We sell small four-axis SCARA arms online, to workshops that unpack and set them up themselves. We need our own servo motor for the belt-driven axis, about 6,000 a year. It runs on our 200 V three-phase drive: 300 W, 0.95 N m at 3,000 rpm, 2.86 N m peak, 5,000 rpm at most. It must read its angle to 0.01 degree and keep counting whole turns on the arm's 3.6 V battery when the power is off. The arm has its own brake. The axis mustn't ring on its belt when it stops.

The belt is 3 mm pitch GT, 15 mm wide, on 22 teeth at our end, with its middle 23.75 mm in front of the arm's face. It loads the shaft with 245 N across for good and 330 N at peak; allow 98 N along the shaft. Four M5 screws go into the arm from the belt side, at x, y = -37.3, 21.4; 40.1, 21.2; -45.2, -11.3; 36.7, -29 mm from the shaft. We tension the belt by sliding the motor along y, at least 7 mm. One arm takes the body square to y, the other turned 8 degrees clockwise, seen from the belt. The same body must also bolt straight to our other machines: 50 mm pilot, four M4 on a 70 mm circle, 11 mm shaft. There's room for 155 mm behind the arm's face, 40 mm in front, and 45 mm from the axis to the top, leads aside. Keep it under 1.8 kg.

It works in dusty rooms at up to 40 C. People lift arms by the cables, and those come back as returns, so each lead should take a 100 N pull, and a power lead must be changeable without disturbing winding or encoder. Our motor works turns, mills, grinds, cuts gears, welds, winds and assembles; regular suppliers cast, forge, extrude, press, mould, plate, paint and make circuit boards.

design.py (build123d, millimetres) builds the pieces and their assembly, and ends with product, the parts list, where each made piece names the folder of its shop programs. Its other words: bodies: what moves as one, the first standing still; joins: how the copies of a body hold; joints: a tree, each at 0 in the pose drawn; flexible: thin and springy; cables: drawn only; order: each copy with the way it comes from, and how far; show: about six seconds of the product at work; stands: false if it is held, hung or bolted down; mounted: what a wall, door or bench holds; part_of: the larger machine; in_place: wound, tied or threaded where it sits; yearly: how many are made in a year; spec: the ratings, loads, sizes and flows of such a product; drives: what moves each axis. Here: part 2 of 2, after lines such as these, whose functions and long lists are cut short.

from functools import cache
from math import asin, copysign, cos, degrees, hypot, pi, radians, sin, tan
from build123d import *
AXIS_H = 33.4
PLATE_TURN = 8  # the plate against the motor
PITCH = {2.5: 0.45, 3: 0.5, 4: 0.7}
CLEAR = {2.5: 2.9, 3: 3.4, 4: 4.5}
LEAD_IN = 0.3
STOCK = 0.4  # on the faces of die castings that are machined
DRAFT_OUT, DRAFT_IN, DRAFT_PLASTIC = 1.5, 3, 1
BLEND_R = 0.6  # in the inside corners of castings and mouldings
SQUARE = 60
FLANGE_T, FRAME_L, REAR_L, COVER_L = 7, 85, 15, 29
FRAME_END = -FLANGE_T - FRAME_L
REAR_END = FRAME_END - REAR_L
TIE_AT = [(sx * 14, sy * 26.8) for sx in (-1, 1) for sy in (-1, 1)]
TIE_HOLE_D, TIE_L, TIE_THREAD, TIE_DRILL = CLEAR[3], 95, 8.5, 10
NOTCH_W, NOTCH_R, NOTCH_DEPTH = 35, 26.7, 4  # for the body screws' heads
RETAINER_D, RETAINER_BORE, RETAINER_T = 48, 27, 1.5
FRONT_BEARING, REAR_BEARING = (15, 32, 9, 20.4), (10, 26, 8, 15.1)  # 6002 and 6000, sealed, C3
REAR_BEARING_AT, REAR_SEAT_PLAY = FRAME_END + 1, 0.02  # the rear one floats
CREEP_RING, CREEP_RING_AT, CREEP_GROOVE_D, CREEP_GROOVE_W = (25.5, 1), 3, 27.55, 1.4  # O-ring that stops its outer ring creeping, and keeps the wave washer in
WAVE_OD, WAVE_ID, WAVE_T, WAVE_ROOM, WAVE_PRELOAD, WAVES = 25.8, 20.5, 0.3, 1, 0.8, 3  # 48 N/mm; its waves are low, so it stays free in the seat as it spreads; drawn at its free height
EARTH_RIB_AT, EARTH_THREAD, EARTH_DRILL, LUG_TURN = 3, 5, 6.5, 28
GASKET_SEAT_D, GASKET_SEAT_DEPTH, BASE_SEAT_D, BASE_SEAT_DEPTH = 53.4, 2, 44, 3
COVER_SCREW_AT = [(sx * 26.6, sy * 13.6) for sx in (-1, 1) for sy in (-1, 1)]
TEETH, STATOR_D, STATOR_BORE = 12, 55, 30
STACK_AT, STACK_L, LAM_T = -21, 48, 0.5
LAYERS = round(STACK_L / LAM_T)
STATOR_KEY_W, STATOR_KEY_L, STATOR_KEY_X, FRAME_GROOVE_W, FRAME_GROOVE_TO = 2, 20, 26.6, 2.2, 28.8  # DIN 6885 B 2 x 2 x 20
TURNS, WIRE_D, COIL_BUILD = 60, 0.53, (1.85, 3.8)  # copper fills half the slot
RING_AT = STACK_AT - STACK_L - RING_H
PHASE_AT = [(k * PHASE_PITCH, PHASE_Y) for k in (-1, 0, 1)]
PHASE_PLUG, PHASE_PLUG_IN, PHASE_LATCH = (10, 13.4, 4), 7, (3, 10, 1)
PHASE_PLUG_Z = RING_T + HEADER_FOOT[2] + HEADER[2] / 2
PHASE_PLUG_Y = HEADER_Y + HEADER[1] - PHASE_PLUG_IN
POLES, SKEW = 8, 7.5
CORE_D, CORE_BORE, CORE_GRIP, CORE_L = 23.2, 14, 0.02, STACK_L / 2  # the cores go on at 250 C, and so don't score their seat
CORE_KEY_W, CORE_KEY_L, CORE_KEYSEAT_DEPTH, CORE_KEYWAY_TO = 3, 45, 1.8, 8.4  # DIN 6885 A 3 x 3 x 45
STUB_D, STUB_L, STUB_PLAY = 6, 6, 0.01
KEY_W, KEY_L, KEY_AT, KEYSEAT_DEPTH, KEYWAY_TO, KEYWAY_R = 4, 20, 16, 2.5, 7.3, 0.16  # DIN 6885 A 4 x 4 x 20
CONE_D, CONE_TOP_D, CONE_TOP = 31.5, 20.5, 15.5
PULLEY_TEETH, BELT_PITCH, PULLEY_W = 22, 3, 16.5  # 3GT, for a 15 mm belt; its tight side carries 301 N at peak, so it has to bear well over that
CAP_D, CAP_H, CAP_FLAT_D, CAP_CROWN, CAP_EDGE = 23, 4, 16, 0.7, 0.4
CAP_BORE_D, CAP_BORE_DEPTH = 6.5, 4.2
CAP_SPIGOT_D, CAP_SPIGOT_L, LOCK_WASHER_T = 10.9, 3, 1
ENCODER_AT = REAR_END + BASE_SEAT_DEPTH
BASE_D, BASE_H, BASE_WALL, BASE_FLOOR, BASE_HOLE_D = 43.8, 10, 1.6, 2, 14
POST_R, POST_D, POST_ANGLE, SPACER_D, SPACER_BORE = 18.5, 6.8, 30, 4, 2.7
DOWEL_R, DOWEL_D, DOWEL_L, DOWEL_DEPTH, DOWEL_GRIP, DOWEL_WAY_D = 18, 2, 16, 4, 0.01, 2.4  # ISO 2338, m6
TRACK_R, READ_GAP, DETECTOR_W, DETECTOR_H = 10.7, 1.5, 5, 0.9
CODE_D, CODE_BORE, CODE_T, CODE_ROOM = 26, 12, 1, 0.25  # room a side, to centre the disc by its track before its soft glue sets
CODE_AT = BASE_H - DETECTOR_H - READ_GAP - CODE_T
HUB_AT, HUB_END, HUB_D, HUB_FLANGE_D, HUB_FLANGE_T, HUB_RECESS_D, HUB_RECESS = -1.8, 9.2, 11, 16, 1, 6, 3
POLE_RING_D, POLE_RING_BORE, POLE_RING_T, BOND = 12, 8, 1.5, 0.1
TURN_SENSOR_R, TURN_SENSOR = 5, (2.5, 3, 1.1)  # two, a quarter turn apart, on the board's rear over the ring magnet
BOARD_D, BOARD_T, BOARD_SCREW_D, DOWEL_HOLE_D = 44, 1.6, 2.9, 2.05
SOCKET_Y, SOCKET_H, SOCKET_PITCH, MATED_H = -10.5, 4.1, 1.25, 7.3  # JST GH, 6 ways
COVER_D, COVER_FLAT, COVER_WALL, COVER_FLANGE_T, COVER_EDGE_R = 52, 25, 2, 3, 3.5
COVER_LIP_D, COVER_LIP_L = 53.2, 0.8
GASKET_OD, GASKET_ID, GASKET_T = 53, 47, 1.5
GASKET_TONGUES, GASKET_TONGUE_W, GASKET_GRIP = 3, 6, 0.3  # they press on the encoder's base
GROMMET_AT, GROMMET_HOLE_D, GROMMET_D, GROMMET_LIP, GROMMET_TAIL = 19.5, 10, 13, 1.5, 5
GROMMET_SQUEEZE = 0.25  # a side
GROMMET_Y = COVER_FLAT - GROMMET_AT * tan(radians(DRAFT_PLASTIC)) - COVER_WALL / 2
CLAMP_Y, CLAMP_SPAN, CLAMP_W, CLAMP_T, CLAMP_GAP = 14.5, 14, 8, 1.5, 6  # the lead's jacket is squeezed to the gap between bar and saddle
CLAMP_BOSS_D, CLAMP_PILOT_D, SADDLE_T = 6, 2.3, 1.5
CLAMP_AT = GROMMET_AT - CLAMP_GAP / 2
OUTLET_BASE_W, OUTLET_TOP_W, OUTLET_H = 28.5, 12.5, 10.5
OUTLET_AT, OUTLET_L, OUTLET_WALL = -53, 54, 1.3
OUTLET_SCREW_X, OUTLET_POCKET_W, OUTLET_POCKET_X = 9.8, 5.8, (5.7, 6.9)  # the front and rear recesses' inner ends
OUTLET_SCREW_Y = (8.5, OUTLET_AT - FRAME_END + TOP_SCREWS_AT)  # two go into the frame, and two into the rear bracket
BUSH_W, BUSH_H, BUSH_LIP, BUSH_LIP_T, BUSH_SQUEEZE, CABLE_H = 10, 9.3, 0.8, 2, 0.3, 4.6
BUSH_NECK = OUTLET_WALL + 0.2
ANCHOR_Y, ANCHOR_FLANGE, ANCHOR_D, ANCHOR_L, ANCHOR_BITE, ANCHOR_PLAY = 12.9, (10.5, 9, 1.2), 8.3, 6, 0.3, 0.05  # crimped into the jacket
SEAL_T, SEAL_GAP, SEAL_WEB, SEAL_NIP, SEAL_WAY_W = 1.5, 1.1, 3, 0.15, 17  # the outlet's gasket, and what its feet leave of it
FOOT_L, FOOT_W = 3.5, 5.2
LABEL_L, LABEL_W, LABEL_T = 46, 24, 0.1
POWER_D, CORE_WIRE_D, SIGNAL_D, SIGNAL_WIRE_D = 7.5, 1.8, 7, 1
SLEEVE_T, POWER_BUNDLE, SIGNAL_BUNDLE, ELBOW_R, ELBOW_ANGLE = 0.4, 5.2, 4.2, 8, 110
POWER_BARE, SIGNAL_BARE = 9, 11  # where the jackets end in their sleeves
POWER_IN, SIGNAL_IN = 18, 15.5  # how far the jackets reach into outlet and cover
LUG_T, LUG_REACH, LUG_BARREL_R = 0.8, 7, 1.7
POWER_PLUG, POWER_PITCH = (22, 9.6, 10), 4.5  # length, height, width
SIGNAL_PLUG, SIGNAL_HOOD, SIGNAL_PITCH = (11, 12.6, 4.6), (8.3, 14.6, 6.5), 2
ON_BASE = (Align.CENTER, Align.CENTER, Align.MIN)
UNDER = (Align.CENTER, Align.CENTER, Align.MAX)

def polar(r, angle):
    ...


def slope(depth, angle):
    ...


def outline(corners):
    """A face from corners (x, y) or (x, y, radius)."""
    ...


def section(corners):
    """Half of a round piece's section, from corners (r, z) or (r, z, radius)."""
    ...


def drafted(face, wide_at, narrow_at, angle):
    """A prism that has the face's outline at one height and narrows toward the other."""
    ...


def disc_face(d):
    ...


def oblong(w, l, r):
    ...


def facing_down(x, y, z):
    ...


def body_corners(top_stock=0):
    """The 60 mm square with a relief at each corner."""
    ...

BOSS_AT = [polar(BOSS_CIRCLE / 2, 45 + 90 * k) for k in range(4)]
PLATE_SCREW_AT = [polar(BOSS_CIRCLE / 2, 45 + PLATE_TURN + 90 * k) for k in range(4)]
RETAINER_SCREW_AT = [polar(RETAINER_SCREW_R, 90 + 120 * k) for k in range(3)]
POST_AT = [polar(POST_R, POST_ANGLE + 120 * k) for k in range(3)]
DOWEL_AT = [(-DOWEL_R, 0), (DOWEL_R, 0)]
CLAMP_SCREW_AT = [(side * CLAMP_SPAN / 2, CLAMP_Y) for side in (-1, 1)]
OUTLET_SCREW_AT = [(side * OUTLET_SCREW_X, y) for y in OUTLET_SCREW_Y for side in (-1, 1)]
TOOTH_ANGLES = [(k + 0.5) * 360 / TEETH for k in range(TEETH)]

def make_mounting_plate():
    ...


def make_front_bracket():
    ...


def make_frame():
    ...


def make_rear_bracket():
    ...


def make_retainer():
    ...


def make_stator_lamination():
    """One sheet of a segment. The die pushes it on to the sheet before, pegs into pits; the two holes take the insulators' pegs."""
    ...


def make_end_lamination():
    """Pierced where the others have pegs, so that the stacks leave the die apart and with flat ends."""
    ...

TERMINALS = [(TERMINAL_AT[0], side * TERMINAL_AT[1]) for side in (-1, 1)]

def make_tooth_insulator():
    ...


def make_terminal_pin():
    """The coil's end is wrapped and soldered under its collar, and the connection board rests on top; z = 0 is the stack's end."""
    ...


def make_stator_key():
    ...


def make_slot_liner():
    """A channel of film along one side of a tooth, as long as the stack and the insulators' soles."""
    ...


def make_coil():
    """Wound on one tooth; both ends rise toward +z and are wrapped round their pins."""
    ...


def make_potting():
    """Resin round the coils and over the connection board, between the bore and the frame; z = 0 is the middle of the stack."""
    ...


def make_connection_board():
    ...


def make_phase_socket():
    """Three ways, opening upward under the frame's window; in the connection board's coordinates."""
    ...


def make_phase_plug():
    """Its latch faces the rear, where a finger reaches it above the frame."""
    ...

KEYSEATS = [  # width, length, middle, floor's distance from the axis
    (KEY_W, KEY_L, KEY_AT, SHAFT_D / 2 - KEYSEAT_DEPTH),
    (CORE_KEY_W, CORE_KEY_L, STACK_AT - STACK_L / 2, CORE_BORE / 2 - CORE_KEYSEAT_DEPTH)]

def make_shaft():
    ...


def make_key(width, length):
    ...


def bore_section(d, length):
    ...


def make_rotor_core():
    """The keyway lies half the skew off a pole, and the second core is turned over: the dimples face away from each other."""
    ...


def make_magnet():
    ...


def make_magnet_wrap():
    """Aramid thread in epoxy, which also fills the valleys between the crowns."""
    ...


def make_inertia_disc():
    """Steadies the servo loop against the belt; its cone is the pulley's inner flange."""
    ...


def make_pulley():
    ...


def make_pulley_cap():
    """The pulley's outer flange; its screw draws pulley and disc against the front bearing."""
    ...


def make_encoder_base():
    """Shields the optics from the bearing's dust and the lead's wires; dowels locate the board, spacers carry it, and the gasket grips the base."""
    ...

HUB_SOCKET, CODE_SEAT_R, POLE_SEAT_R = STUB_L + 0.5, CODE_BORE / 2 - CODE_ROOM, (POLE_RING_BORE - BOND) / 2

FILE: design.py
HUB_BACK_CORNERS = [(HUB_D / 2 - LEAD_IN, HUB_AT), (HUB_D / 2, HUB_AT + LEAD_IN), (HUB_D / 2, CODE_AT - HUB_FLANGE_T), (HUB_FLANGE_D / 2, CODE_AT - HUB_FLANGE_T)]
HUB_TOP_CORNERS = [(HUB_FLANGE_D / 2, CODE_AT), (CODE_SEAT_R, CODE_AT), (CODE_SEAT_R, HUB_END - POLE_RING_T - LEAD_IN), (CODE_SEAT_R - LEAD_IN, HUB_END - POLE_RING_T),
                   (POLE_SEAT_R, HUB_END - POLE_RING_T), (POLE_SEAT_R, HUB_END - LEAD_IN), (POLE_SEAT_R - LEAD_IN, HUB_END)]


def make_encoder_hub():
    """The glass disc is glued on the flange's face only, so the hub can grow in its bore."""
    with BuildPart() as part:
        revolve(section([(0, HUB_AT), *HUB_BACK_CORNERS, *HUB_TOP_CORNERS, (0, HUB_END)]), Axis.Z)
        with Locations(facing_down(0, 0, HUB_AT)):
            CounterSinkHole(STUB_D / 2, STUB_D / 2 + LEAD_IN, HUB_SOCKET, 90)
        with Locations((0, 0, HUB_END)):
            CounterBoreHole(CLEAR[3] / 2, HUB_RECESS_D / 2, HUB_RECESS)
    return part.part


def make_ring(outside, bore, thickness):
    with BuildPart() as part:
        Cylinder(outside / 2, thickness, align=ON_BASE)
        Hole(bore / 2)
    return part.part


def make_block(length, width, height):
    with BuildPart() as part:
        Box(length, width, height, align=ON_BASE)
    return part.part


def make_encoder_board():
    with BuildPart() as part:
        with BuildSketch():
            Circle(BOARD_D / 2)
            for places, d in ((POST_AT, BOARD_SCREW_D), (DOWEL_AT, DOWEL_HOLE_D)):
                with Locations(*places):
                    Circle(d / 2, mode=Mode.SUBTRACT)
        extrude(amount=BOARD_T)
    return part.part


def make_board_socket():
    """JST GH, 6 ways, upright."""
    with BuildPart() as part:
        Box(10.75, 4.25, SOCKET_H, align=ON_BASE)
        with Locations((0, 0, 1)):
            Box(8.8, 2.9, SOCKET_H, align=ON_BASE, mode=Mode.SUBTRACT)
        with Locations((0, 1.6, 1)):
            Box(2, 0.6, SOCKET_H, align=ON_BASE, mode=Mode.SUBTRACT)  # key
    return part.part


def make_board_plug():
    with BuildPart() as part:
        with Locations((0, 0, 1)):
            Box(8.84, 2.94, MATED_H - 1, align=ON_BASE)
        with Locations((0, 1.55, 1)):
            Box(1.8, 0.5, MATED_H - 1, align=ON_BASE)  # key
        with Locations((0, 0, MATED_H)):
            with GridLocations(SOCKET_PITCH, 0, 6, 1):
                Hole(SIGNAL_WIRE_D / 2 + 0.03, 3)
    return part.part


def cover_face(inset):
    """Round, with a flat on top for the grommet."""
    with BuildSketch() as sketch:
        Circle(COVER_D / 2 - inset)
        with Locations((0, COVER_FLAT - inset)):
            Rectangle(COVER_D, COVER_D, align=(Align.CENTER, Align.MIN), mode=Mode.SUBTRACT)
        fillet([v for v in sketch.vertices() if v.Y > 1], 8 - inset)
    return sketch.face()


def cover_cup(inset):
    """The cup's outside, or what lies so far inside it."""
    start = -COVER_LIP_L if inset else 0
    cup = drafted(cover_face(inset + slope(start, DRAFT_PLASTIC)), start, COVER_L - inset, DRAFT_PLASTIC)
    return cup.solid().fillet(COVER_EDGE_R - inset, cup.edges().group_by(Axis.Z)[-1])


def make_encoder_cover():
    with BuildPart() as part:
        inset = slope(REAR_L + STOCK, DRAFT_OUT)
        flange = Face(outline(body_corners()).outer_wire().offset_2d(-inset))
        add(drafted(flange, 0, COVER_FLANGE_T, DRAFT_PLASTIC))
        add(cover_cup(0))
        fillet(part.faces().filter_by(Plane.XY).group_by(Axis.Z)[1][0].inner_wires()[0].edges(), BLEND_R)
        Cylinder(COVER_LIP_D / 2, COVER_LIP_L, align=UNDER)
        add(cover_cup(COVER_WALL), mode=Mode.SUBTRACT)
        # Two bosses for the cable clamp, and the saddle between them
        floor = COVER_L - COVER_WALL
        with Locations(*CLAMP_SCREW_AT):
            add(drafted(disc_face(CLAMP_BOSS_D + 2 * slope(floor - CLAMP_AT, DRAFT_PLASTIC)), floor, CLAMP_AT, DRAFT_PLASTIC))
        with Locations((0, CLAMP_Y)):
            add(drafted(oblong(CLAMP_SPAN, SADDLE_T, 0.2), floor, CLAMP_AT + CLAMP_GAP, DRAFT_PLASTIC))
        fillet(part.faces().filter_by(Plane.XY).filter_by_position(Axis.Z, floor - 0.01, floor + 0.01)[0].inner_wires()[0].edges(), BLEND_R)
        with Locations(*CLAMP_SCREW_AT):
            add(drafted(disc_face(CLAMP_PILOT_D + slope(floor - CLAMP_AT, 0.5)), CLAMP_AT, floor, 0.5), mode=Mode.SUBTRACT)
        with Locations(*COVER_SCREW_AT):
            Hole(CLEAR[3] / 2)
        with BuildSketch(Plane.XZ.offset(-GROMMET_Y)):
            with Locations((0, GROMMET_AT)):
                Circle(GROMMET_HOLE_D / 2)
        extrude(amount=COVER_WALL, both=True, mode=Mode.SUBTRACT)
    return part.part


def gasket_opening():
    with BuildSketch() as sketch:
        Circle(GASKET_ID / 2)
        with PolarLocations(BASE_D / 2, GASKET_TONGUES, POST_ANGLE):
            Rectangle(GASKET_OD - BASE_D, GASKET_TONGUE_W, mode=Mode.SUBTRACT)
        Circle(BASE_D / 2 - GASKET_GRIP)
    return sketch.face()


def make_gasket():
    with BuildPart() as part:
        Cylinder(GASKET_OD / 2, GASKET_T, align=ON_BASE)
        extrude(gasket_opening(), GASKET_T, dir=(0, 0, 1), mode=Mode.SUBTRACT)
    return part.part


def make_grommet():
    bore, neck, rim, wall = SIGNAL_D / 2, GROMMET_HOLE_D / 2 + GROMMET_SQUEEZE, GROMMET_D / 2, COVER_WALL / 2
    with BuildPart() as part:
        revolve(section([(bore, -wall - GROMMET_LIP), (rim, -wall - GROMMET_LIP, 1), (rim, -wall), (neck, -wall), (neck, wall), (rim, wall),
                         (rim, wall + GROMMET_LIP, 1), (neck, wall + GROMMET_LIP), (bore + 0.8, GROMMET_TAIL), (bore, GROMMET_TAIL)]), Axis.Z)
    return part.part


def make_cable_clamp():
    """Squeezes the encoder lead's jacket on the cover's saddle, against pull, push and twist."""
    with BuildPart() as part:
        with BuildSketch():
            SlotCenterToCenter(CLAMP_SPAN, CLAMP_W)
            with GridLocations(CLAMP_SPAN, 0, 2, 1):
                Circle(CLEAR[3] / 2, mode=Mode.SUBTRACT)
        extrude(amount=CLAMP_T)
    return part.part


# ---------------------------------------------------------------- power outlet

def outlet_hood(inset):
    """The hood's outside, or what lies so far inside it."""
    lean = (OUTLET_BASE_W - OUTLET_TOP_W) / 2 / OUTLET_H
    with BuildPart() as hood:
        for z in (0, OUTLET_H - inset):
            with BuildSketch(Plane.XY.offset(z)):
                with Locations((0, OUTLET_L / 2)):
                    Rectangle(OUTLET_BASE_W - 2 * (z * lean + inset * hypot(1, lean)), OUTLET_L - 2 * (inset + slope(z, DRAFT_PLASTIC)))
        loft(ruled=True)
        fillet(hood.edges().filter_by(lambda edge: edge.center().Z > 1), BLEND_R if inset else 0.8)
    return hood.part


def screw_pockets(grow):
    """The four recesses in the hood's slopes, or their walls' far side."""
    top = OUTLET_H + 1
    wider = grow + slope(top, DRAFT_PLASTIC)
    with BuildPart() as pockets:
        for y, inner in zip(OUTLET_SCREW_Y, OUTLET_POCKET_X):
            with Locations(*[(side * (inner - wider + OUTLET_BASE_W / 4), y) for side in (-1, 1)]):
                add(drafted(oblong(OUTLET_BASE_W / 2, OUTLET_POCKET_W + 2 * wider, 0.8), top, -1 if grow else SEAL_GAP + OUTLET_WALL, DRAFT_PLASTIC))
    return pockets.part


def anchor_ribs():
    """The anchor's flange lies between these and the walls of the front recesses."""
    inner, y = OUTLET_POCKET_X[0] - OUTLET_WALL, ANCHOR_Y + ANCHOR_FLANGE[2] + ANCHOR_PLAY + OUTLET_WALL / 2
    with BuildPart() as ribs:
        with Locations(*[(side * (inner + OUTLET_BASE_W / 4), y) for side in (-1, 1)]):
            add(drafted(oblong(OUTLET_BASE_W / 2, OUTLET_WALL, 0.3), OUTLET_H, -1, DRAFT_PLASTIC / 2))
    return ribs.part


def arch(width, height):
    """An opening for the bush, about the cable's centre."""
    top, lean = height - CABLE_H, slope(height, DRAFT_PLASTIC)
    return outline([(-width / 2, -CABLE_H), (width / 2, -CABLE_H), (width / 2 - lean, top, width / 2 - 0.5), (lean - width / 2, top, width / 2 - 0.5)])


def bush_way():
    with BuildPart() as way:
        extrude(Plane.XZ * Pos(0, CABLE_H) * arch(BUSH_W - 2 * BUSH_SQUEEZE, BUSH_H - BUSH_SQUEEZE), 2 * OUTLET_WALL, dir=(0, 1, 0))
    return way.part


def make_power_outlet():
    with BuildPart() as part:
        add(outlet_hood(0))
        with BuildPart(mode=Mode.SUBTRACT):
            add(outlet_hood(OUTLET_WALL))
            add(screw_pockets(OUTLET_WALL), mode=Mode.SUBTRACT)
            add(anchor_ribs(), mode=Mode.SUBTRACT)
        add(screw_pockets(0), mode=Mode.SUBTRACT)
        # The rim presses the gasket until the feet beside the screws meet the motor
        split(bisect_by=Plane.XY.offset(SEAL_GAP), keep=Keep.TOP)
        with Locations(*[(x + copysign(FOOT_L / 2, x), y) for x, y in OUTLET_SCREW_AT]):
            add(drafted(oblong(FOOT_L, FOOT_W, 0.5), SEAL_GAP, 0, DRAFT_PLASTIC))
        with Locations(*OUTLET_SCREW_AT):
            Hole(CLEAR[2.5] / 2)
        add(bush_way(), mode=Mode.SUBTRACT)
    return part.part


def outlet_gasket_face():
    """A horseshoe round the window and the earth lug: its ends press on the bush, and the outlet's screws stay outside it."""
    half, way, mouth, behind_bush = OUTLET_BASE_W / 2 - 0.5, OUTLET_SCREW_X - CLEAR[2.5] / 2 - SEAL_WEB, BUSH_W / 2 - SEAL_NIP, BUSH_NECK + BUSH_LIP_T + 0.2
    (front, rear), notch = OUTLET_SCREW_Y, FOOT_W / 2 + 0.4
    side = [(way, OUTLET_L - SEAL_WEB - 0.5, 1.5), (way, rear - notch - 2, 2), (SEAL_WAY_W / 2, rear - notch - 5, 2), (SEAL_WAY_W / 2, front + notch + 7, 2),
            (way, front + notch + 4, 2), (way, behind_bush + 1), (mouth, behind_bush), (mouth, 0), (half, 0, 1)]
    for y in OUTLET_SCREW_Y:
        side += [(half, y - notch, 0.5), (way + SEAL_WEB, y - notch, 1.5), (way + SEAL_WEB, y + notch, 1.5), (half, y + notch, 0.5)]
    side.append((half, OUTLET_L, 1))
    return outline(side + [(-c[0], *c[1:]) for c in reversed(side)])


def make_outlet_gasket():
    with BuildPart() as part:
        extrude(outlet_gasket_face(), SEAL_T)
    return part.part


def make_power_bush():
    """Seals the jacket when the outlet is screwed down; two ears lie behind the outlet's front wall, over the gasket."""
    with BuildPart() as part:
        extrude(arch(BUSH_W + 2 * BUSH_LIP, BUSH_H + BUSH_LIP), BUSH_LIP_T)
        fillet(part.edges().group_by(Axis.Z)[-1], 0.5)
        extrude(arch(BUSH_W, BUSH_H), -BUSH_NECK - BUSH_LIP_T)
        with Locations((0, 0, -BUSH_NECK)):
            Box(BUSH_W + 2 * BUSH_LIP, CABLE_H - SEAL_T - 0.3, BUSH_LIP_T, align=(Align.CENTER, Align.MAX, Align.MAX))
        Hole(POWER_D / 2)
    return part.part


def make_cable_anchor():
    """As crimped into the power lead's jacket; its rectangular flange takes pull, push and twist."""
    with BuildPart() as part:
        extrude(oblong(*ANCHOR_FLANGE[:2], 0.8), -ANCHOR_FLANGE[2])
        Cylinder(ANCHOR_D / 2, ANCHOR_L, align=ON_BASE)
        r, end = POWER_D / 2, -ANCHOR_FLANGE[2]
        beads = [corner for z in (ANCHOR_L / 4, ANCHOR_L * 3 / 4) for corner in ((r, z - 1), (r - ANCHOR_BITE, z), (r, z + 1))]
        revolve(section([(0, end), (r, end), *beads, (r, ANCHOR_L), (0, ANCHOR_L)]), Axis.Z, mode=Mode.SUBTRACT)
    return part.part


# ---------------------------------------------------------------- plugs, sleeves and standard parts

POWER_WAYS = [(y * POWER_PITCH / 2, z * POWER_PITCH / 2) for y, z in ((-1, 1), (-1, -1), (1, -1), (1, 1))]
SIGNAL_WAYS = [((k - 2.5) * SIGNAL_PITCH, 0) for k in range(6)]


def make_power_plug():
    """Four ways, with two panel latches; x runs from the wires to the mouth."""
    length, height, width = POWER_PLUG
    with BuildPart() as part:
        Box(length, height, width, align=(Align.MIN, Align.CENTER, Align.CENTER))
        for side in (-1, 1):
            latch = [(0, 0), (1.5, 0), (1.5, 0.6), (14.2, 0.6), (14.2, 1), (10.4, 3), (9, 1.7), (0, 1.7)]
            extrude(outline([(x, side * (height / 2 + y)) for x, y in latch]), width * 0.3, both=True)
        with Locations((length, 0)):
            Box(10, height - 1.6, width - 1.6, align=(Align.MAX, Align.CENTER, Align.CENTER), mode=Mode.SUBTRACT)
        with Locations(*[(0, y, z) for y, z in POWER_WAYS]):
            Box(6, 3, 3, align=(Align.MIN, Align.CENTER, Align.CENTER), mode=Mode.SUBTRACT)
        with Locations(*[(length - 10, y, z) for y, z in POWER_WAYS]):
            Box(7, 0.6, 1.8, align=(Align.MIN, Align.CENTER, Align.CENTER))
        with Locations((length - 5, 0, 0.8 - width / 2)):
            Box(10, 1, 1.6)  # key
    return part.part


def make_signal_plug():
    """Six ways, with a hood that the host's plug latches in."""
    length, hood = SIGNAL_PLUG[0], SIGNAL_HOOD
    ahead = (Align.MIN, Align.CENTER, Align.CENTER)
    with BuildPart() as part:
        Box(*SIGNAL_PLUG, align=ahead)
        with Locations((length, 0)):
            Box(*hood, align=ahead)
        with Locations((length + 1, 0)):
            Box(hood[0], hood[1] - 1.6, hood[2] - 1.6, align=ahead, mode=Mode.SUBTRACT)
        with Locations((length + hood[0], hood[1] / 2)):
            Cylinder(1.6, 3, rotation=(90, 0, 0), mode=Mode.SUBTRACT)  # key
        with Locations((length + hood[0] / 2, 0, -hood[2] / 2)):
            Box(2, 4, 1, align=UNDER)  # catch
        with Locations(*[(0, y, z) for y, z in SIGNAL_WAYS]):
            Box(5, 1.4, 2.4, align=ahead, mode=Mode.SUBTRACT)
        with Locations(*[(length + 1, y, z) for y, z in SIGNAL_WAYS]):
            Box(5, 0.6, 0.6, align=ahead)
    return part.part


def make_sleeve(jacket, cores, on_jacket, length, bend=0):
    """Shrink sleeve over a jacket's end and the cores that leave it; its end may bend toward +x."""
    big, small = jacket / 2, cores / 2
    with BuildPart() as part:
        revolve(section([(big, 0), (big + SLEEVE_T, 0), (big + SLEEVE_T + 0.2, on_jacket + 0.6, 2), (small + SLEEVE_T + 0.3, on_jacket + 3.5, 3),
                         (small + SLEEVE_T, length), (small, length), (small, on_jacket + 2.5), (big, on_jacket)]), Axis.Z)
        if bend:
            revolve(part.faces().sort_by(Axis.Z)[-1], Axis((ELBOW_R, 0, length), (0, 1, 0)), bend)
    return part.part


def make_earth_lug():
    """Ring terminal for M3; its barrel lies along +y."""
    with BuildPart() as part:
        Cylinder(5.5 / 2, LUG_T, align=ON_BASE)
        Box(3, LUG_REACH, LUG_T, align=(Align.CENTER, Align.MIN, Align.MIN))
        with BuildSketch(Plane.XZ.offset(-5)):
            with Locations((0, LUG_BARREL_R)):
                Circle(LUG_BARREL_R)
                Circle(CORE_WIRE_D / 2, mode=Mode.SUBTRACT)
        extrude(amount=-5)
        Hole(3.2 / 2)
    return part.part


def make_socket_screw(d, length):
    """ISO 4762."""
    head, key = {3: (5.5, 2.5), 4: (7, 3)}[d]
    with BuildPart() as part:
        revolve(section([(0, -length), (0.38 * d, -length), (d / 2, 0.12 * d - length), (d / 2, 0), (head / 2, 0), (head / 2, 0.9 * d), (0.45 * head, d), (0, d)]), Axis.Z)
        with BuildSketch(Plane.XY.offset(d)):
            RegularPolygon(key / 2, 6, major_radius=False)
        extrude(amount=-0.55 * d, mode=Mode.SUBTRACT)
    return part.part


def make_pan_screw(d, length):
    """ISO 7045, or the pointed 2.9 tapping screw."""
    head, high, tip, point = {2.5: (5, 2.1, 1.9, 0.3), 2.9: (5.5, 2.4, 0.6, 2.3), 3: (5.6, 2.4, 2.3, 0.36)}[d]
    with BuildPart() as part:
        revolve(section([(0, -length), (tip / 2, -length), (d / 2, point - length), (d / 2, 0), (head / 2, 0), (head / 2, high, high / 2), (0, high)]), Axis.Z)
        with Locations((0, 0, high)):
            for turn in (0, 90):
                Box(head / 2, d / 5, high * 0.6, rotation=(0, 0, turn), align=UNDER, mode=Mode.SUBTRACT)
    return part.part


def make_dowel():
    """ISO 2338."""
    with BuildPart() as part:
        Cylinder((DOWEL_D + DOWEL_GRIP) / 2, DOWEL_L, align=ON_BASE)
        chamfer(part.edges().filter_by(GeomType.CIRCLE), DOWEL_D / 10)
    return part.part


def make_o_ring(bore, cord):
    with BuildPart() as part:
        Torus((bore + cord) / 2, cord / 2)
    return part.part


def ball_track(bore, outside, width, play):
    with BuildPart() as track:
        with Locations((0, 0, width / 2)):
            Torus((bore + outside) / 4, (outside - bore) * 0.14 + play)
    return track.part


def make_inner_ring(bore, outside, width, ring):
    with BuildPart() as part:
        Cylinder(ring / 2, width, align=ON_BASE)
        revolve(bore_section(bore, width), Axis.Z, mode=Mode.SUBTRACT)
        add(ball_track(bore, outside, width, 0.02), mode=Mode.SUBTRACT)
    return part.part


def make_outer_ring(bore, outside, width, ring):
    seal, race, r = ring / 2 + 0.3, outside / 2 - 2.7, outside / 2
    with BuildPart() as part:
        revolve(section([(seal, 0.3), (race, 0.3), (race, 0), (r - 0.3, 0), (r, 0.3), (r, width - 0.3), (r - 0.3, width), (race, width),
                         (race, width - 0.3), (seal, width - 0.3)]), Axis.Z)
        add(ball_track(bore, outside, width, 0))
    return part.part


def make_wave_washer():
    swing = (WAVE_ROOM + WAVE_PRELOAD - WAVE_T) / 2
    rims = [Edge.make_spline([Vector(*polar(d / 2, a), swing * cos(radians(WAVES * a)) + side * WAVE_T / 2) for a in range(0, 360, 10)], periodic=True)
            for d, side in ((WAVE_ID, -1), (WAVE_OD, -1), (WAVE_OD, 1), (WAVE_ID, 1))]
    with BuildPart() as part:
        add(Solid(Shell([Face.make_surface_from_curves(a, b) for a, b in zip(rims, rims[1:] + rims[:1])])).fix())
    return part.part


# ---------------------------------------------------------------- places

MOTOR = Pos(0, 0, AXIS_H) * Rot(90, 0, 0)


def ahead(z, turn=0):
    """On the axis at z, facing the pulley."""
    return MOTOR * Pos(0, 0, z) * Rot(0, 0, turn)


def behind(z, turn=0):
    """On the axis at z, facing the encoder."""
    return MOTOR * Pos(0, 0, z) * Rot(0, 180, 0) * Rot(0, 0, turn)


def along(start, end):
    """z runs from start to end, and x toward the pulley's side."""
    z = Vector(end) - Vector(start)
    return MOTOR * Plane(start, x_dir=z.cross(Vector(0, 0, 1)).cross(z), z_dir=z).location


STACK_MIDDLE = STACK_AT - STACK_L / 2
KEY_TURN = 90
ENCODER = behind(ENCODER_AT)
BOARD_TOP = ENCODER * Pos(0, 0, BASE_H + BOARD_T)
COVER = behind(REAR_END)
GROMMET = COVER * Pos(0, GROMMET_Y, GROMMET_AT) * Rot(-90, 0, 0)
OUTLET = Pos(0, -OUTLET_AT, AXIS_H + SQUARE / 2)
BUSH = ahead(OUTLET_AT) * Pos(0, SQUARE / 2 + CABLE_H)
LUG = OUTLET * Pos(0, OUTLET_SCREW_Y[1]) * Rot(0, 0, 180 + LUG_TURN)
POWER_SLEEVE, SIGNAL_SLEEVE = ((72, 11.5, -32), (86, 7, -34)), ((64, -0.5, -50), (83, -13.5, -46))
POWER_PLUG_AT = MOTOR * Pos(89.5, 12.7, -4.5) * Rot(0, -18, 0) * Rot(-12, 0, 0)
SIGNAL_PLUG_AT = MOTOR * Pos(107.5, -23.4, -42.5) * Rot(0, 0, -4) * Rot(35, 0, 0)


def span(ends):
    return (Vector(ends[1]) - Vector(ends[0])).length


if __name__ == "__main__":
    lamination, insulator, liner, coil, magnet, core = make_stator_lamination(), make_tooth_insulator(), make_slot_liner(), make_coil(), make_magnet(), make_rotor_core()
    end_lamination, terminal, dowel, spacer = make_end_lamination(), make_terminal_pin(), make_dowel(), make_ring(SPACER_D, SPACER_BORE, BASE_H)
    body_screw, plate_screw, clamp_screw = make_socket_screw(3, TIE_L), make_socket_screw(4, 14), make_pan_screw(2.9, 9.5)
    pan_screw, outlet_screw, board_screw = make_pan_screw(3, 8), make_pan_screw(2.5, 6), make_pan_screw(2.5, 16)
    lock_washer = make_ring(5.6, 3.1, LOCK_WASHER_T)
    turn_sensor = make_block(*TURN_SENSOR)
    cap_at = CONE_TOP + PULLEY_W
    cap_floor = cap_at + CAP_H - CAP_BORE_DEPTH
    rows = [ahead(STACK_MIDDLE, KEY_TURN) * Rot(flip, 0, 0) * Rot(0, 0, SKEW / 2) for flip in (0, 180)]
    pulley_key, core_key = [ahead(middle, KEY_TURN) * Pos(floor, 0) for width, length, middle, floor in KEYSEATS]
    assembly = Compound(children=[
        ahead(0, PLATE_TURN) * make_mounting_plate(),  # Mounting plate-1
        ahead(0) * make_front_bracket(),  # Front bracket-1
        behind(-FLANGE_T) * make_frame(),  # Frame-1
        behind(FRAME_END) * make_rear_bracket(),  # Rear bracket-1
        *[ahead(-NOTCH_DEPTH) * Pos(x, y) * body_screw for x, y in TIE_AT],  # Body screw
        *[ahead(-FLANGE_T) * facing_down(x, y, 0) * plate_screw for x, y in PLATE_SCREW_AT],  # Plate screw
        behind(-FRONT_BEARING[2]) * make_retainer(),  # Retainer-1
        *[behind(-FRONT_BEARING[2] - RETAINER_T) * Pos(x, y) * pan_screw for x, y in RETAINER_SCREW_AT],  # Retainer screw
        behind(0) * make_outer_ring(*FRONT_BEARING),  # Front bearing outer-1
        behind(0) * make_inner_ring(*FRONT_BEARING),  # Front bearing inner-1
        behind(REAR_BEARING_AT) * make_outer_ring(*REAR_BEARING),  # Rear bearing outer-1
        behind(REAR_BEARING_AT) * make_inner_ring(*REAR_BEARING),  # Rear bearing inner-1
        behind(REAR_BEARING_AT - REAR_BEARING[2] - WAVE_ROOM / 2) * make_wave_washer(),  # Wave washer-1
        behind(FRAME_END - CREEP_RING_AT) * make_o_ring(*CREEP_RING),  # Bearing O-ring-1

        *[behind(STACK_AT - k * LAM_T, a) * lamination for a in TOOTH_ANGLES for k in range(LAYERS - 1)],  # Stator lamination
        *[behind(STACK_AT - STACK_L + LAM_T, a) * end_lamination for a in TOOTH_ANGLES],  # End lamination
        behind(STACK_AT, TOOTH_ANGLES[0]) * Pos(STATOR_KEY_X, 0) * make_stator_key(),  # Stator key-1
        *[behind(STACK_AT - STACK_L, a) * Pos(x, y) * terminal for a in TOOTH_ANGLES for x, y in TERMINALS],  # Terminal pin
        *[behind(STACK_MIDDLE, a) * Rot(flip, 0, 0) * Pos(0, 0, STACK_L / 2) * insulator for a in TOOTH_ANGLES for flip in (180, 0)],  # Tooth insulator
        *[behind(STACK_MIDDLE, a) * Rot(flip, 0, 0) * liner for a in TOOTH_ANGLES for flip in (0, 180)],  # Slot liner
        *[behind(STACK_MIDDLE, a) * coil for a in TOOTH_ANGLES],  # Coil
        behind(STACK_MIDDLE) * make_potting(),  # Potting-1
        behind(RING_AT) * make_connection_board(),  # Connection board-1
        behind(RING_AT) * make_phase_socket(),  # Phase socket-1
        behind(RING_AT) * make_phase_plug(),  # Phase plug-1
        LUG * make_earth_lug(),  # Earth lug-1
        LUG * Pos(0, 0, LUG_T) * lock_washer,  # Lock washer-1
        LUG * Pos(0, 0, LUG_T + LOCK_WASHER_T) * make_pan_screw(3, 6),  # Earth screw-1
        ahead(0, KEY_TURN) * make_shaft(),  # Shaft-1
        core_key * make_key(CORE_KEY_W, CORE_KEY_L),  # Core key-1
        *[row * core for row in rows],  # Rotor core
        *[row * Pos(0, 0, CORE_L / 2) * Rot(0, 0, k * 360 / POLES) * magnet for row in rows for k in range(POLES)],  # Magnet
        ahead(STACK_MIDDLE) * make_magnet_wrap(),  # Magnet wrap-1
        pulley_key * make_key(KEY_W, KEY_L),  # Key-1
        ahead(0, KEY_TURN) * make_inertia_disc(),  # Inertia disc-1
        ahead(CONE_TOP, KEY_TURN) * make_pulley(),  # Pulley-1
        ahead(cap_at) * make_pulley_cap(),  # Pulley cap-1
        ahead(cap_floor) * lock_washer,  # Lock washer-2
        ahead(cap_floor + LOCK_WASHER_T) * make_socket_screw(3, 12),  # Pulley screw-1
        ENCODER * make_encoder_base(),  # Encoder base-1
        *[ENCODER * Pos(x, y, -DOWEL_DEPTH) * dowel for x, y in DOWEL_AT],  # Board dowel
        *[ENCODER * Pos(x, y) * spacer for x, y in POST_AT],  # Board spacer
        ENCODER * make_encoder_hub(),  # Encoder hub-1
        ENCODER * Pos(0, 0, CODE_AT) * make_ring(CODE_D, CODE_BORE, CODE_T),  # Code disc-1
        ENCODER * Pos(0, 0, HUB_END - POLE_RING_T) * make_ring(POLE_RING_D, POLE_RING_BORE, POLE_RING_T),  # Turn-count magnet-1
        ENCODER * Pos(0, 0, HUB_END - HUB_RECESS) * make_socket_screw(3, 8),  # Hub screw-1
        ENCODER * Pos(0, 0, BASE_H) * make_encoder_board(),  # Encoder board-1
        ENCODER * Pos(0, TRACK_R, BASE_H - DETECTOR_H) * make_block(DETECTOR_W, DETECTOR_W, DETECTOR_H),  # Detector-1
        *[BOARD_TOP * Rot(0, 0, turn) * Pos(TURN_SENSOR_R, 0) * turn_sensor for turn in (0, 90)],  # Turn sensor
        *[BOARD_TOP * Pos(x, y) * board_screw for x, y in POST_AT],  # Board screw
        BOARD_TOP * Pos(0, SOCKET_Y) * make_board_socket(),  # Board socket-1
        BOARD_TOP * Pos(0, SOCKET_Y) * make_board_plug(),  # Board plug-1
        behind(REAR_END + GASKET_SEAT_DEPTH) * make_gasket(),  # Gasket-1
        COVER * make_encoder_cover(),  # Encoder cover-1
        *[behind(REAR_END - COVER_FLANGE_T) * Pos(x, y) * pan_screw for x, y in COVER_SCREW_AT],  # Cover screw
        GROMMET * make_grommet(),  # Grommet-1
        COVER * Pos(0, CLAMP_Y, CLAMP_AT - CLAMP_T) * make_cable_clamp(),  # Cable clamp-1
        *[COVER * facing_down(x, y, CLAMP_AT - CLAMP_T) * clamp_screw for x, y in CLAMP_SCREW_AT],  # Clamp screw
        OUTLET * make_outlet_gasket(),  # Outlet gasket-1
        OUTLET * make_power_outlet(),  # Power outlet-1
        BUSH * make_power_bush(),  # Power bush-1
        BUSH * Pos(0, 0, -ANCHOR_Y) * make_cable_anchor(),  # Cable anchor-1
        *[OUTLET * Pos(x, y, SEAL_GAP + OUTLET_WALL) * outlet_screw for x, y in OUTLET_SCREW_AT],  # Outlet screw
        along(*POWER_SLEEVE) * make_sleeve(POWER_D, POWER_BUNDLE, POWER_BARE, span(POWER_SLEEVE), ELBOW_ANGLE),  # Power sleeve-1
        along(*SIGNAL_SLEEVE) * make_sleeve(SIGNAL_D, SIGNAL_BUNDLE, SIGNAL_BARE, span(SIGNAL_SLEEVE)),  # Encoder sleeve-1
        POWER_PLUG_AT * make_power_plug(),  # Power plug-1
        SIGNAL_PLUG_AT * make_signal_plug(),  # Encoder plug-1
        ahead(-FLANGE_T - FRAME_L / 2) * Pos(SQUARE / 2, 0) * Rot(0, 90, 0) * make_block(LABEL_L, LABEL_W, LABEL_T),  # Rating label-1
    ])


# ---------------------------------------------------------------- leads

def spot(place, x=0, y=0, z=0):
    return (place * Pos(x, y, z)).position


def way(place, x, y, z):
    return spot(place, x, y, z) - spot(place)


def port(place, x=0, y=0, z=0, heading=(0, 0, 1)):
    """A point that a lead passes in a set direction."""
    return spot(place, x, y, z), way(place, *heading)


def lead(d, finish, first, between, *last):
    """A cable that leaves by the first ports and runs through points in motor coordinates to the last."""
    points = [first[-1][0], *(spot(MOTOR, *p) for p in between), last[0][0]]
    free = [(b, (b - a).normalized() * (c - b).length + (c - b).normalized() * (b - a).length) for a, b, c in zip(points, points[1:], points[2:])]
    return {"d": d, "finish": finish, "through": [["housing", list(p), list(heading.normalized())] for p, heading in (*first, *free, *last)]}


INTO_PLUG, AGAINST = (1, 0, 0), (0, 0, -1)
POWER_START, SIGNAL_START = BUSH * Pos(0, 0, -POWER_IN), GROMMET * Pos(0, 0, -SIGNAL_IN)
POWER_END, SIGNAL_END = along(*POWER_SLEEVE), along(*SIGNAL_SLEEVE)
POWER_ELBOW = POWER_END * Pos(0, 0, span(POWER_SLEEVE))
POWER_MOUTH = POWER_ELBOW * Pos(ELBOW_R, 0) * Rot(0, ELBOW_ANGLE, 0) * Pos(-ELBOW_R, 0)

CORE_FINISH = ["red plastic", "white plastic", "black plastic", "#8cc63f plastic"]  # U, V, W, earth
CORE_LAY = [polar(1.3, 135 - 90 * k) for k in range(4)]
# Under the outlet the phases arch over into their plug, and the longer earth core passes beside it to the lug
CORE_ROOTS = [(1.8, 0.6), (0, 1.4), (-1.8, 0.6), (0.6, -1.4)]
CORE_BEND_R, PLUG_TOP = 3 * CORE_WIRE_D, PHASE_PLUG_Y + PHASE_PLUG[1]
CORE_RUNS = [*[[port(behind(RING_AT), x, PLUG_TOP + CORE_BEND_R, PHASE_PLUG_Z - CORE_BEND_R),
                *(port(behind(RING_AT), x, y, PHASE_PLUG_Z, (0, -1, 0)) for y in (PLUG_TOP, PLUG_TOP - 4))] for x, _ in PHASE_AT],
             [port(OUTLET, 7, 31, 2, (0, 1, 0)), *(port(LUG, 0, y, LUG_BARREL_R, (0, -1, 0)) for y in (LUG_REACH + 3, LUG_REACH))]]
CORE_LOOPS = [[(89, -0.5, -10.5), (85.5, 3, -7.5), (85, 8, -4.5)], [(88, -0.5, -14.5), (85, 2, -10), (85.5, 7, -7.5)],
              [(92, 7.5, -20), (88.5, 11, -17), (87, 14, -12)], [(92.5, 9.5, -18), (89, 14, -16.5), (85, 17, -11.5)]]

WIRE_FINISH = ["white plastic", "black plastic", "#8fa3c8 plastic", "#3f4f9a plastic", "#7a62a0 plastic", "#6a4a7a plastic"]  # 5 V, 0 V, data pair, battery pair
WIRE_ROW = [k - 2.5 for k in range(6)]
WIRE_LAY = [(0.55 * row, 0.5 * (-1) ** k) for k, row in enumerate(WIRE_ROW)]
# A service loop of 85 mm or more lies in the cover, so the plug is mated with the cover held 60 mm off: x, y, z, heading
SERVICE_LOOP = [(7, -1, 19.5, 0), (14.5, -9, 20.5, -100), (0, -18.5, 23, 180), (-16, -4, 24.5, 90), (-8, 4, 24.5, 0), (0, -3.5, 23, -90)]

cables = [
    lead(POWER_D, "black rubber", [port(POWER_START), port(POWER_START, z=POWER_IN + BUSH_LIP_T)], [(4, 37, -39), (14, 36.5, -30), (56, 17, -28.5)], port(POWER_END), port(POWER_END, z=POWER_BARE)),
    lead(SIGNAL_D, "black rubber", [port(SIGNAL_START), port(GROMMET, z=GROMMET_TAIL)],
         [(-0.5, 46, -120.5), (4, 53, -103), (15, 49, -79), (31, 36, -64), (53.5, 7, -54.5)], port(SIGNAL_END), port(SIGNAL_END, z=SIGNAL_BARE)),
    *[lead(CORE_WIRE_D, finish, [port(POWER_START, x, y, 0, AGAINST)], [], *run) for finish, (x, y), run in zip(CORE_FINISH, CORE_ROOTS, CORE_RUNS)],
    *[lead(CORE_WIRE_D, finish, [port(POWER_END, *lay, POWER_BARE), port(POWER_ELBOW, *lay), port(POWER_MOUTH, *lay)], loop,
           *(port(POWER_PLUG_AT, x, y, z, INTO_PLUG) for x in (1, 6)))
      for finish, lay, loop, (y, z) in zip(CORE_FINISH, CORE_LAY, CORE_LOOPS, POWER_WAYS)],
    *[lead(SIGNAL_WIRE_D, finish, [port(SIGNAL_START, x, y, 0, AGAINST)], [],
           *(port(COVER * Pos(*at) * Rot(0, 0, heading), 0, row * 1.1, 0, (1, 0, 0)) for *at, heading in SERVICE_LOOP),
           *(port(BOARD_TOP, row * SOCKET_PITCH, SOCKET_Y, z, AGAINST) for z in (MATED_H, MATED_H - 2)))
      for finish, row, (x, y) in zip(WIRE_FINISH, WIRE_ROW, WIRE_LAY)],
    *[lead(SIGNAL_WIRE_D, finish, [port(SIGNAL_END, x, -y, SIGNAL_BARE), port(SIGNAL_END, x, -y, span(SIGNAL_SLEEVE))],
           [(87.5 + row / 6, -22 + row / 3, -45 + row), (97, -27 + row * 0.6, -43.5 + row)], *(port(SIGNAL_PLUG_AT, x, row * SIGNAL_PITCH, 0, INTO_PLUG) for x in (0, 5)))
      for finish, row, (x, y) in zip(WIRE_FINISH, WIRE_ROW, WIRE_LAY)]]


# ---------------------------------------------------------------- product

def copies(name, count, first=1):
    return [f"{name}-{k}" for k in range(first, first + count)]


def put(names, side, travel):
    return {"put": names if isinstance(names, list) else [names], "from": side, "travel": travel}


def stack(tooth):
    return [*copies("Stator lamination", LAYERS - 1, tooth * (LAYERS - 1) + 1), f"End lamination-{tooth + 1}"]


FRONT, BACK, TOP = [0, -1, 0], [0, 1, 0], [0, 0, 1]


def wound_tooth(tooth):
    """The press stacks the sheets in its die, one a stroke; the first piece that is handled is the whole segment."""
    front_cap, rear_cap = copies("Tooth insulator", 2, 2 * tooth + 1)
    place = behind(0, TOOTH_ANGLES[tooth])
    return {"group": f"tooth {tooth + 1}", "steps": [
        {"put": stack(tooth)[:1]}, *[put(sheet, BACK, 2) for sheet in stack(tooth)[1:]], put(front_cap, FRONT, 5), put(rear_cap, BACK, 5),
        put(copies("Terminal pin", 2, 2 * tooth + 1), BACK, 6),
        *[put(liner, list(way(place, 0, side, 0)), 8) for liner, side in zip(copies("Slot liner", 2, 2 * tooth + 1), (1, -1))],
        {"put": [f"Coil-{tooth + 1}"], "in_place": "wound"}]}


def made(folder, material, finish):
    return {"folder": folder, "material": material, "finish": finish}


CREAM, YELLOW_ZINC = "#e3dfc6", "#aaa06a zinc steel"
LOCKED = [("Pulley screw", 1, "Shaft-1"), ("Hub screw", 1, "Shaft-1"), ("Retainer screw", 3, "Front bracket-1"), ("Body screw", 4, "Rear bracket-1"),
          ("Board screw", 3, "Rear bracket-1"), ("Cover screw", 4, "Rear bracket-1"), ("Outlet screw", 2, "Frame-1"), ("Plate screw", 4, "Mounting plate-1")]

product = {
    "name": "300 W servo motor for a SCARA robot",
    "yearly": 6000,
    "part_of": "SCARA robot",
    "stands": False,
    "mounted": ["Mounting plate-1"],
    "pieces": {
        "Mounting plate": made("mounting_plate", "aluminium A380", "aluminium"),
        "Front bracket": made("front_bracket", "aluminium A380", "aluminium"),
        "Frame": made("frame", "aluminium 6063-T6", CREAM + " paint"),
        "Rear bracket": made("rear_bracket", "aluminium A380", "aluminium"),
        "Retainer": made("retainer", "steel DC01", "zinc steel"),
        "Stator lamination": made("stator_lamination", "electrical steel M400-50A", "steel"),
        "End lamination": made("end_lamination", "electrical steel M400-50A", "steel"),
        "Tooth insulator": made("tooth_insulator", "PBT-GF30 V0", "white plastic"),
        "Connection board": made("connection_board", "FR4", "green plastic"),
        "Shaft": made("shaft", "steel C45", "steel"),
        "Rotor core": made("rotor_core", "sintered steel", "steel"),
        "Inertia disc": made("inertia_disc", "free-cutting steel 11SMnPb30", "nickel"),
        "Pulley": made("pulley", "sintered steel", "blackened steel"),
        "Pulley cap": made("pulley_cap", "free-cutting steel 11SMnPb30", YELLOW_ZINC),
        "Encoder base": made("encoder_base", "PBT-GF30", "black plastic"),
        "Encoder hub": made("encoder_hub", "aluminium 6061-T6", "aluminium"),
        "Encoder board": made("encoder_board", "FR4", "green plastic"),
        "Gasket": made("gasket", "rubber NBR", "black rubber"),
        "Encoder cover": made("encoder_cover", "PBT-GF30", "black plastic"),
        "Cable clamp": made("cable_clamp", "steel DC01", "zinc steel"),
        "Power outlet": made("power_outlet", "PBT-GF30 V0", CREAM + " plastic"),
        "Outlet gasket": made("outlet_gasket", "silicone", CREAM + " rubber"),
        "Power bush": made("power_bush", "rubber NBR", "grey rubber"),
        "Coil": {"bought": f"enamelled copper winding wire {WIRE_D} mm, class F, {TURNS} turns", "material": "copper", "finish": "copper", "grams": 14.4},
        "Terminal pin": {"bought": "coil former terminal pin 1 mm with collar, star-knurled shank, tinned", "material": "brass C260", "finish": "tin"},
        "Phase socket": {"bought": "latching right-angle board socket on a stand-off, 3 ways at 3 mm, 300 V 8 A, 125 C", "finish": "black plastic", "grams": 1.2},
        "Phase plug": {"bought": "keyed latching plug with crimp contacts, 3 ways at 3 mm, 300 V 8 A, 125 C", "finish": "black plastic", "grams": 1},
        "Slot liner": {"bought": "DMD polyester slot insulation 0.25 mm, class F, creased strip", "material": "PET", "finish": "white plastic"},
        "Potting": {"bought": "filled epoxy potting resin, class F", "material": "epoxy", "finish": CREAM + " plastic", "grams": 29},
        "Magnet": {"bought": "NdFeB N42SH arc magnet 8 x 2.8 x 23.8, nickel plated", "finish": "nickel", "grams": 3.3},
        "Magnet wrap": {"bought": "aramid thread in epoxy", "material": "aramid", "finish": "#c9a227 plastic", "grams": 5},
        "Front bearing outer": {"bought": "BEARING 6002"},
        "Front bearing inner": {"bought": "BEARING 6002"},
        "Rear bearing outer": {"bought": "BEARING 6000"},
        "Rear bearing inner": {"bought": "BEARING 6000"},
        "Wave washer": {"bought": "wave washer 25.8 x 20.5 x 0.3 for a 26 mm bearing, 1.8 free, 38 N at 1", "material": "spring steel", "finish": "blackened steel", "flexible": True},
        "Key": {"bought": "parallel key DIN 6885 A 4x4x20", "material": "steel C45", "finish": "steel"},
        "Core key": {"bought": "parallel key DIN 6885 A 3x3x45", "material": "steel C45", "finish": "steel"},
        "Stator key": {"bought": "parallel key DIN 6885 B 2x2x20", "material": "steel C45", "finish": "steel"},
        "Bearing O-ring": {"bought": "ORING 25.5x1", "material": "rubber FKM"},
        "Board dowel": {"bought": "ISO2338 2x16"},
        "Board spacer": {"bought": "round brass spacer 4 x 2.7 x 10", "material": "brass C360", "finish": "brass"},
        "Clamp screw": {"bought": "TAPPING 2.9x9.5"},
        "Body screw": {"bought": f"socket-head through-bolt M3 x {TIE_L}, 8.8", "material": "bolt steel 23MnB4", "finish": YELLOW_ZINC,
                       "threads": [{"male": True, "d": 3, "pitch": PITCH[3], "from": [0, 0, 18 - TIE_L], "to": [0, 0, -TIE_L]}]},
        "Plate screw": {"bought": "ISO4762 M4x14"},
        "Pulley screw": {"bought": "ISO4762 M3x12", "finish": "zinc steel"},
        "Lock washer": {"bought": "spring lock washer DIN 7980 3", "material": "spring steel", "finish": "blackened steel"},
        "Retainer screw": {"bought": "ISO7045 M3x8"},
        "Cover screw": {"bought": "ISO7045 M3x8"},
        "Earth screw": {"bought": "ISO7045 M3x6"},
        "Outlet screw": {"bought": "ISO7045 M2.5x6"},
        "Board screw": {"bought": "ISO7045 M2.5x16"},
        "Hub screw": {"bought": "ISO4762 M3x8"},
        "Earth lug": {"bought": "crimp ring terminal M3, 0.5 mm2", "material": "brass C260", "finish": "tin"},
        "Code disc": {"bought": "reflective chrome-on-glass absolute code disc 26 x 12 x 1", "material": "glass", "finish": "chrome", "grams": 1},
        "Turn-count magnet": {"bought": "bonded NdFeB ring magnet 12 x 8 x 1.5, two poles across", "finish": "blackened steel", "grams": 0.6},
        "Detector": {"bought": "reflective absolute encoder chip with LED, photodiode array, 17-bit interpolator and eccentricity correction, 5 x 5 optical QFN, 3.3 V, 125 C",
                     "finish": "black plastic", "grams": 0.1},
        "Turn sensor": {"bought": "micropower magnetic latch, SOT-23, 125 C", "finish": "black plastic", "grams": 0.01},
        "Board socket": {"bought": "JST GH socket BM06B-GHS-TBT, 6 ways, 1 A", "finish": "white plastic", "grams": 0.3},
        "Board plug": {"bought": "JST GH plug GHR-06V-S, 6 ways, 1 A", "finish": "white plastic", "grams": 0.2},
        "Grommet": {"bought": "rubber sleeve grommet for a 7 mm cable, 10 mm hole", "material": "rubber", "finish": "black rubber"},
        "Cable anchor": {"bought": "crimp flange ferrule for a 7.5 mm cable, tinned", "material": "brass C260", "finish": "tin"},
        "Power sleeve": {"bought": "heat-shrink sleeve 9.5 / 4.8", "material": "rubber", "finish": "black rubber"},
        "Encoder sleeve": {"bought": "heat-shrink sleeve 9 / 3", "material": "rubber", "finish": "black rubber"},
        "Power plug": {"bought": "latching power plug with crimp contacts, 4 ways, 300 V 10 A", "finish": "#1e2a2c plastic", "grams": 4},
        "Encoder plug": {"bought": "latching signal plug with crimp contacts, 6 ways, 3 A", "finish": "black plastic", "grams": 2},
        "Rating label": {"bought": "self-adhesive polyester label 46 x 24, with ratings and hot-surface sign", "material": "PET", "finish": "light grey plastic"},
    },
    "bodies": {
        "housing": ["Frame-1"],
        "rotor": ["Shaft-1", *copies("Rotor core", 2), *copies("Magnet", 2 * POLES), "Magnet wrap-1", "Front bearing inner-1", "Rear bearing inner-1", "Key-1", "Core key-1",
                  "Inertia disc-1", "Pulley-1", "Pulley cap-1", "Lock washer-2", "Pulley screw-1", "Encoder hub-1", "Code disc-1", "Turn-count magnet-1", "Hub screw-1"]},
    "joins": [
        *[[a, b, "press"] for tooth in range(TEETH) for a, b in zip(stack(tooth), stack(tooth)[1:])],  # interlocked in the die
        ["Potting-1", "Frame-1", "glue"], *[[stack(tooth)[0], "Potting-1", "glue"] for tooth in range(TEETH)],
        ["Stator key-1", stack(0)[1], "glue"],
        *[[piece, "Potting-1", "glue"] for piece in (*copies("Tooth insulator", 2 * TEETH), *copies("Slot liner", 2 * TEETH), *copies("Coil", TEETH))],
        ["Connection board-1", "Potting-1", "glue"],
        *[[pin, other, how] for k, pin in enumerate(copies("Terminal pin", 2 * TEETH))
          for other, how in ((f"Tooth insulator-{k // 2 * 2 + 2}", "press"), (f"Coil-{k // 2 + 1}", "solder"), ("Connection board-1", "solder"))],
        ["Phase socket-1", "Connection board-1", "solder"],
        *[[core, "Shaft-1", "press"] for core in copies("Rotor core", 2)],
        *[[magnet, other, "glue"] for k, magnet in enumerate(copies("Magnet", 2 * POLES)) for other in (f"Rotor core-{k // POLES + 1}", "Magnet wrap-1")],
        ["Front bearing inner-1", "Shaft-1", "press"], ["Rear bearing inner-1", "Shaft-1", "press"], ["Front bearing outer-1", "Front bracket-1", "press"],
        ["Code disc-1", "Encoder hub-1", "glue"], ["Turn-count magnet-1", "Encoder hub-1", "glue"],
        *[[dowel, "Rear bracket-1", "press"] for dowel in copies("Board dowel", 2)],
        *[[sensor, "Encoder board-1", "solder"] for sensor in copies("Turn sensor", 2)],
        ["Detector-1", "Encoder board-1", "solder"], ["Board socket-1", "Encoder board-1", "solder"],
        ["Board plug-1", "Board socket-1", "press"], ["Phase plug-1", "Phase socket-1", "press"],  # each is held by its own latch, which a finger frees
        # Medium-strength thread locker, which lets go under the tool; it also seals the two threads that go through the frame
        *[[screw, body, "glue"] for name, count, body in LOCKED for screw in copies(name, count)],
        *[[screw, "Rear bracket-1", "glue"] for screw in copies("Outlet screw", 2, 3)],
        ["Rating label-1", "Frame-1", "glue"]],
    "joints": [{"name": "shaft", "type": "hinge", "on": "housing", "moves": "rotor", "at": [0, 0, AXIS_H], "axis": FRONT}],
    # With the magnets at 75 C: 1.0 N m at the rated 1.9 A (8.6 A/mm2), and 2.98 N m at the peak 6 A, saturation counted. 300 W at 3000 rpm, and 5000 rpm at most.
    # A phase has 2.3 ohm: 25 W of copper loss cold and 32 W warm, which with 10 W in the iron leave the frame near 78 C and the winding near 90 C on its mount at 40 C.
    "drives": [{"joint": "shaft", "by": ["Coil-1", "Magnet-1"], "rated": 0.95, "peak": 2.86, "speed": 30000, "brake": False}],
    # Motor rail: three phases, 200 V, 1.9 A rated and 6 A peak, from the drive in the robot's controller, which has the fuse, the overload trip and the stop circuit.
    #   Power plug -> red, white and black cores of 0.5 mm2 -> phase plug and socket -> connection board -> terminal pins -> four coils a phase -> star point.
    #   Green-yellow core -> earth lug on the rear bracket.
    # Encoder rail: 5 V, 40 mA, and 70 mA while it answers, from the drive. Encoder plug -> white and black wires -> board plug -> regulator, detector with its LED, controller, line driver.
    # Backup rail: 3.6 V, 10 uA, from the robot's battery -> violet pair -> limiting resistor and changeover diode -> turn sensors and controller.
    # Position: RS-485 on the blue pair, to the drive's encoder input. There is no brake, fan or stop button on the motor.
    "cables": cables,
    # The winding is soldered and tested before it is potted. Both leads come ready made, and plug in once the body is closed; they have no step of their own
    # The code disc is centred by its track to 0.005 on the turning hub. Before the cover goes on, the motor is driven against a reference encoder,
    # and what eccentricity is left is stored in the detector with the electrical zero.
    "order": [
        *[wound_tooth(tooth) for tooth in range(TEETH)],
        {"group": "star board", "steps": [{"put": ["Connection board-1"]}, put("Phase socket-1", BACK, 6)]},
        {"group": "stator", "steps": [
            {"put": ["@tooth 1"]}, *[put(f"@tooth {k}", BACK, 70) for k in range(2, TEETH + 1)], put("@star board", BACK, 6),
            put("Stator key-1", list(way(behind(0, TOOTH_ANGLES[0]), 1, 0, 0)), 4), put("Frame-1", FRONT, 90), {"put": ["Potting-1"], "in_place": "poured"}]},
        {"group": "rotor", "steps": [
            {"put": ["Shaft-1"]}, put("Core key-1", TOP, 6), put("Rotor core-1", BACK, 95), put("Rotor core-2", BACK, 70),
            put(copies("Magnet", POLES), FRONT, 80), put(copies("Magnet", POLES, POLES + 1), BACK, 70), {"put": ["Magnet wrap-1"], "in_place": "wound"},
            put(["Rear bearing inner-1", "Rear bearing outer-1"], BACK, 30)]},
        {"group": "rear end", "steps": [
            {"put": ["Rear bracket-1"]}, put(copies("Board dowel", 2), BACK, 8), put("Wave washer-1", FRONT, 15), put("Bearing O-ring-1", FRONT, 8)]},
        {"group": "code wheel", "steps": [{"put": ["Encoder hub-1"]}, put("Code disc-1", BACK, 6), put("Turn-count magnet-1", BACK, 4)]},
        {"group": "electronics", "steps": [{"put": ["Encoder board-1"]}, put("Detector-1", FRONT, 5), put(copies("Turn sensor", 2), BACK, 5), put("Board socket-1", BACK, 5)]},
        {"group": "cover", "steps": [{"put": ["Encoder cover-1"]}, put("Grommet-1", TOP, 10), put("Cable clamp-1", FRONT, 20), put(copies("Clamp screw", 2), FRONT, 28)]},
        {"group": "outlet", "steps": [{"put": ["Power outlet-1"]}, put(["Power bush-1", "Cable anchor-1"], [0, 0, -1], 12)]},
        {"put": ["Front bracket-1"]},
        put(["Front bearing outer-1", "Front bearing inner-1"], BACK, 15),
        put("Retainer-1", BACK, 10), put(copies("Retainer screw", 3), BACK, 12),
        put("@rotor", BACK, 45),
        put("@stator", BACK, 110),
        put("@rear end", BACK, 30),
        put(copies("Body screw", 4), FRONT, 105),
        put("Mounting plate-1", FRONT, 32),
        # Each plate screw is laid into its corner relief from the side, and driven from the rear
        *[{"put": [screw], "path": [[0, 15, 0], [x / 3, 0, y / 3]]} for screw, (x, y) in zip(copies("Plate screw", 4), BOSS_AT)],
        put("Outlet gasket-1", TOP, 5), put("Earth lug-1", TOP, 5), put("Lock washer-1", TOP, 5), put("Earth screw-1", TOP, 10), put("Phase plug-1", TOP, 15),
        put("@outlet", TOP, 15), put(copies("Outlet screw", 4), TOP, 18),
        put("Encoder base-1", BACK, 15), put("Gasket-1", BACK, 25), put(copies("Board spacer", 3), BACK, 12),
        put("@code wheel", BACK, 15), put("Hub screw-1", BACK, 14),
        put("@electronics", BACK, 6), put(copies("Board screw", 3), BACK, 20),
        put("Board plug-1", BACK, 8), put("@cover", BACK, 30), put(copies("Cover screw", 4), BACK, 38),
        put("Key-1", TOP, 8), put("Inertia disc-1", FRONT, 32), put("Pulley-1", FRONT, 15), put("Pulley cap-1", FRONT, 8),
        put("Lock washer-2", FRONT, 8), put("Pulley screw-1", FRONT, 20),
        {"put": ["Power sleeve-1", "Encoder sleeve-1"], "in_place": "threaded"},
        put(["Power plug-1", "Encoder plug-1"], [1, 0, 0], 20),
        put("Rating label-1", [1, 0, 0], 10)],
    "show": [{"move": {"shaft": 360}, "seconds": 1.5}, {"move": {"shaft": 90}, "seconds": 1}, {"move": {"shaft": 270}, "seconds": 1},
             {"move": {"shaft": -720}, "seconds": 2.5, "steady": True}],
    "spec": {
        "grams": 1400,
        "volts": 200, "watts": 300,
        "mates": [["Front bracket-1", "PCD 70"], ["Mounting plate-1", "PCD 70"]],
        # Both spans of the belt at peak torque; 245 N may act for good
        "loads": [{"on": "Pulley-1", "newtons": 330, "way": [0, 0, -1], "at": [0, -CONE_TOP - PULLEY_W / 2, AXIS_H]},
                  {"on": "Pulley cap-1", "newtons": 98, "way": BACK}, {"joint": "shaft", "newton_metres": 2.86}]},
}
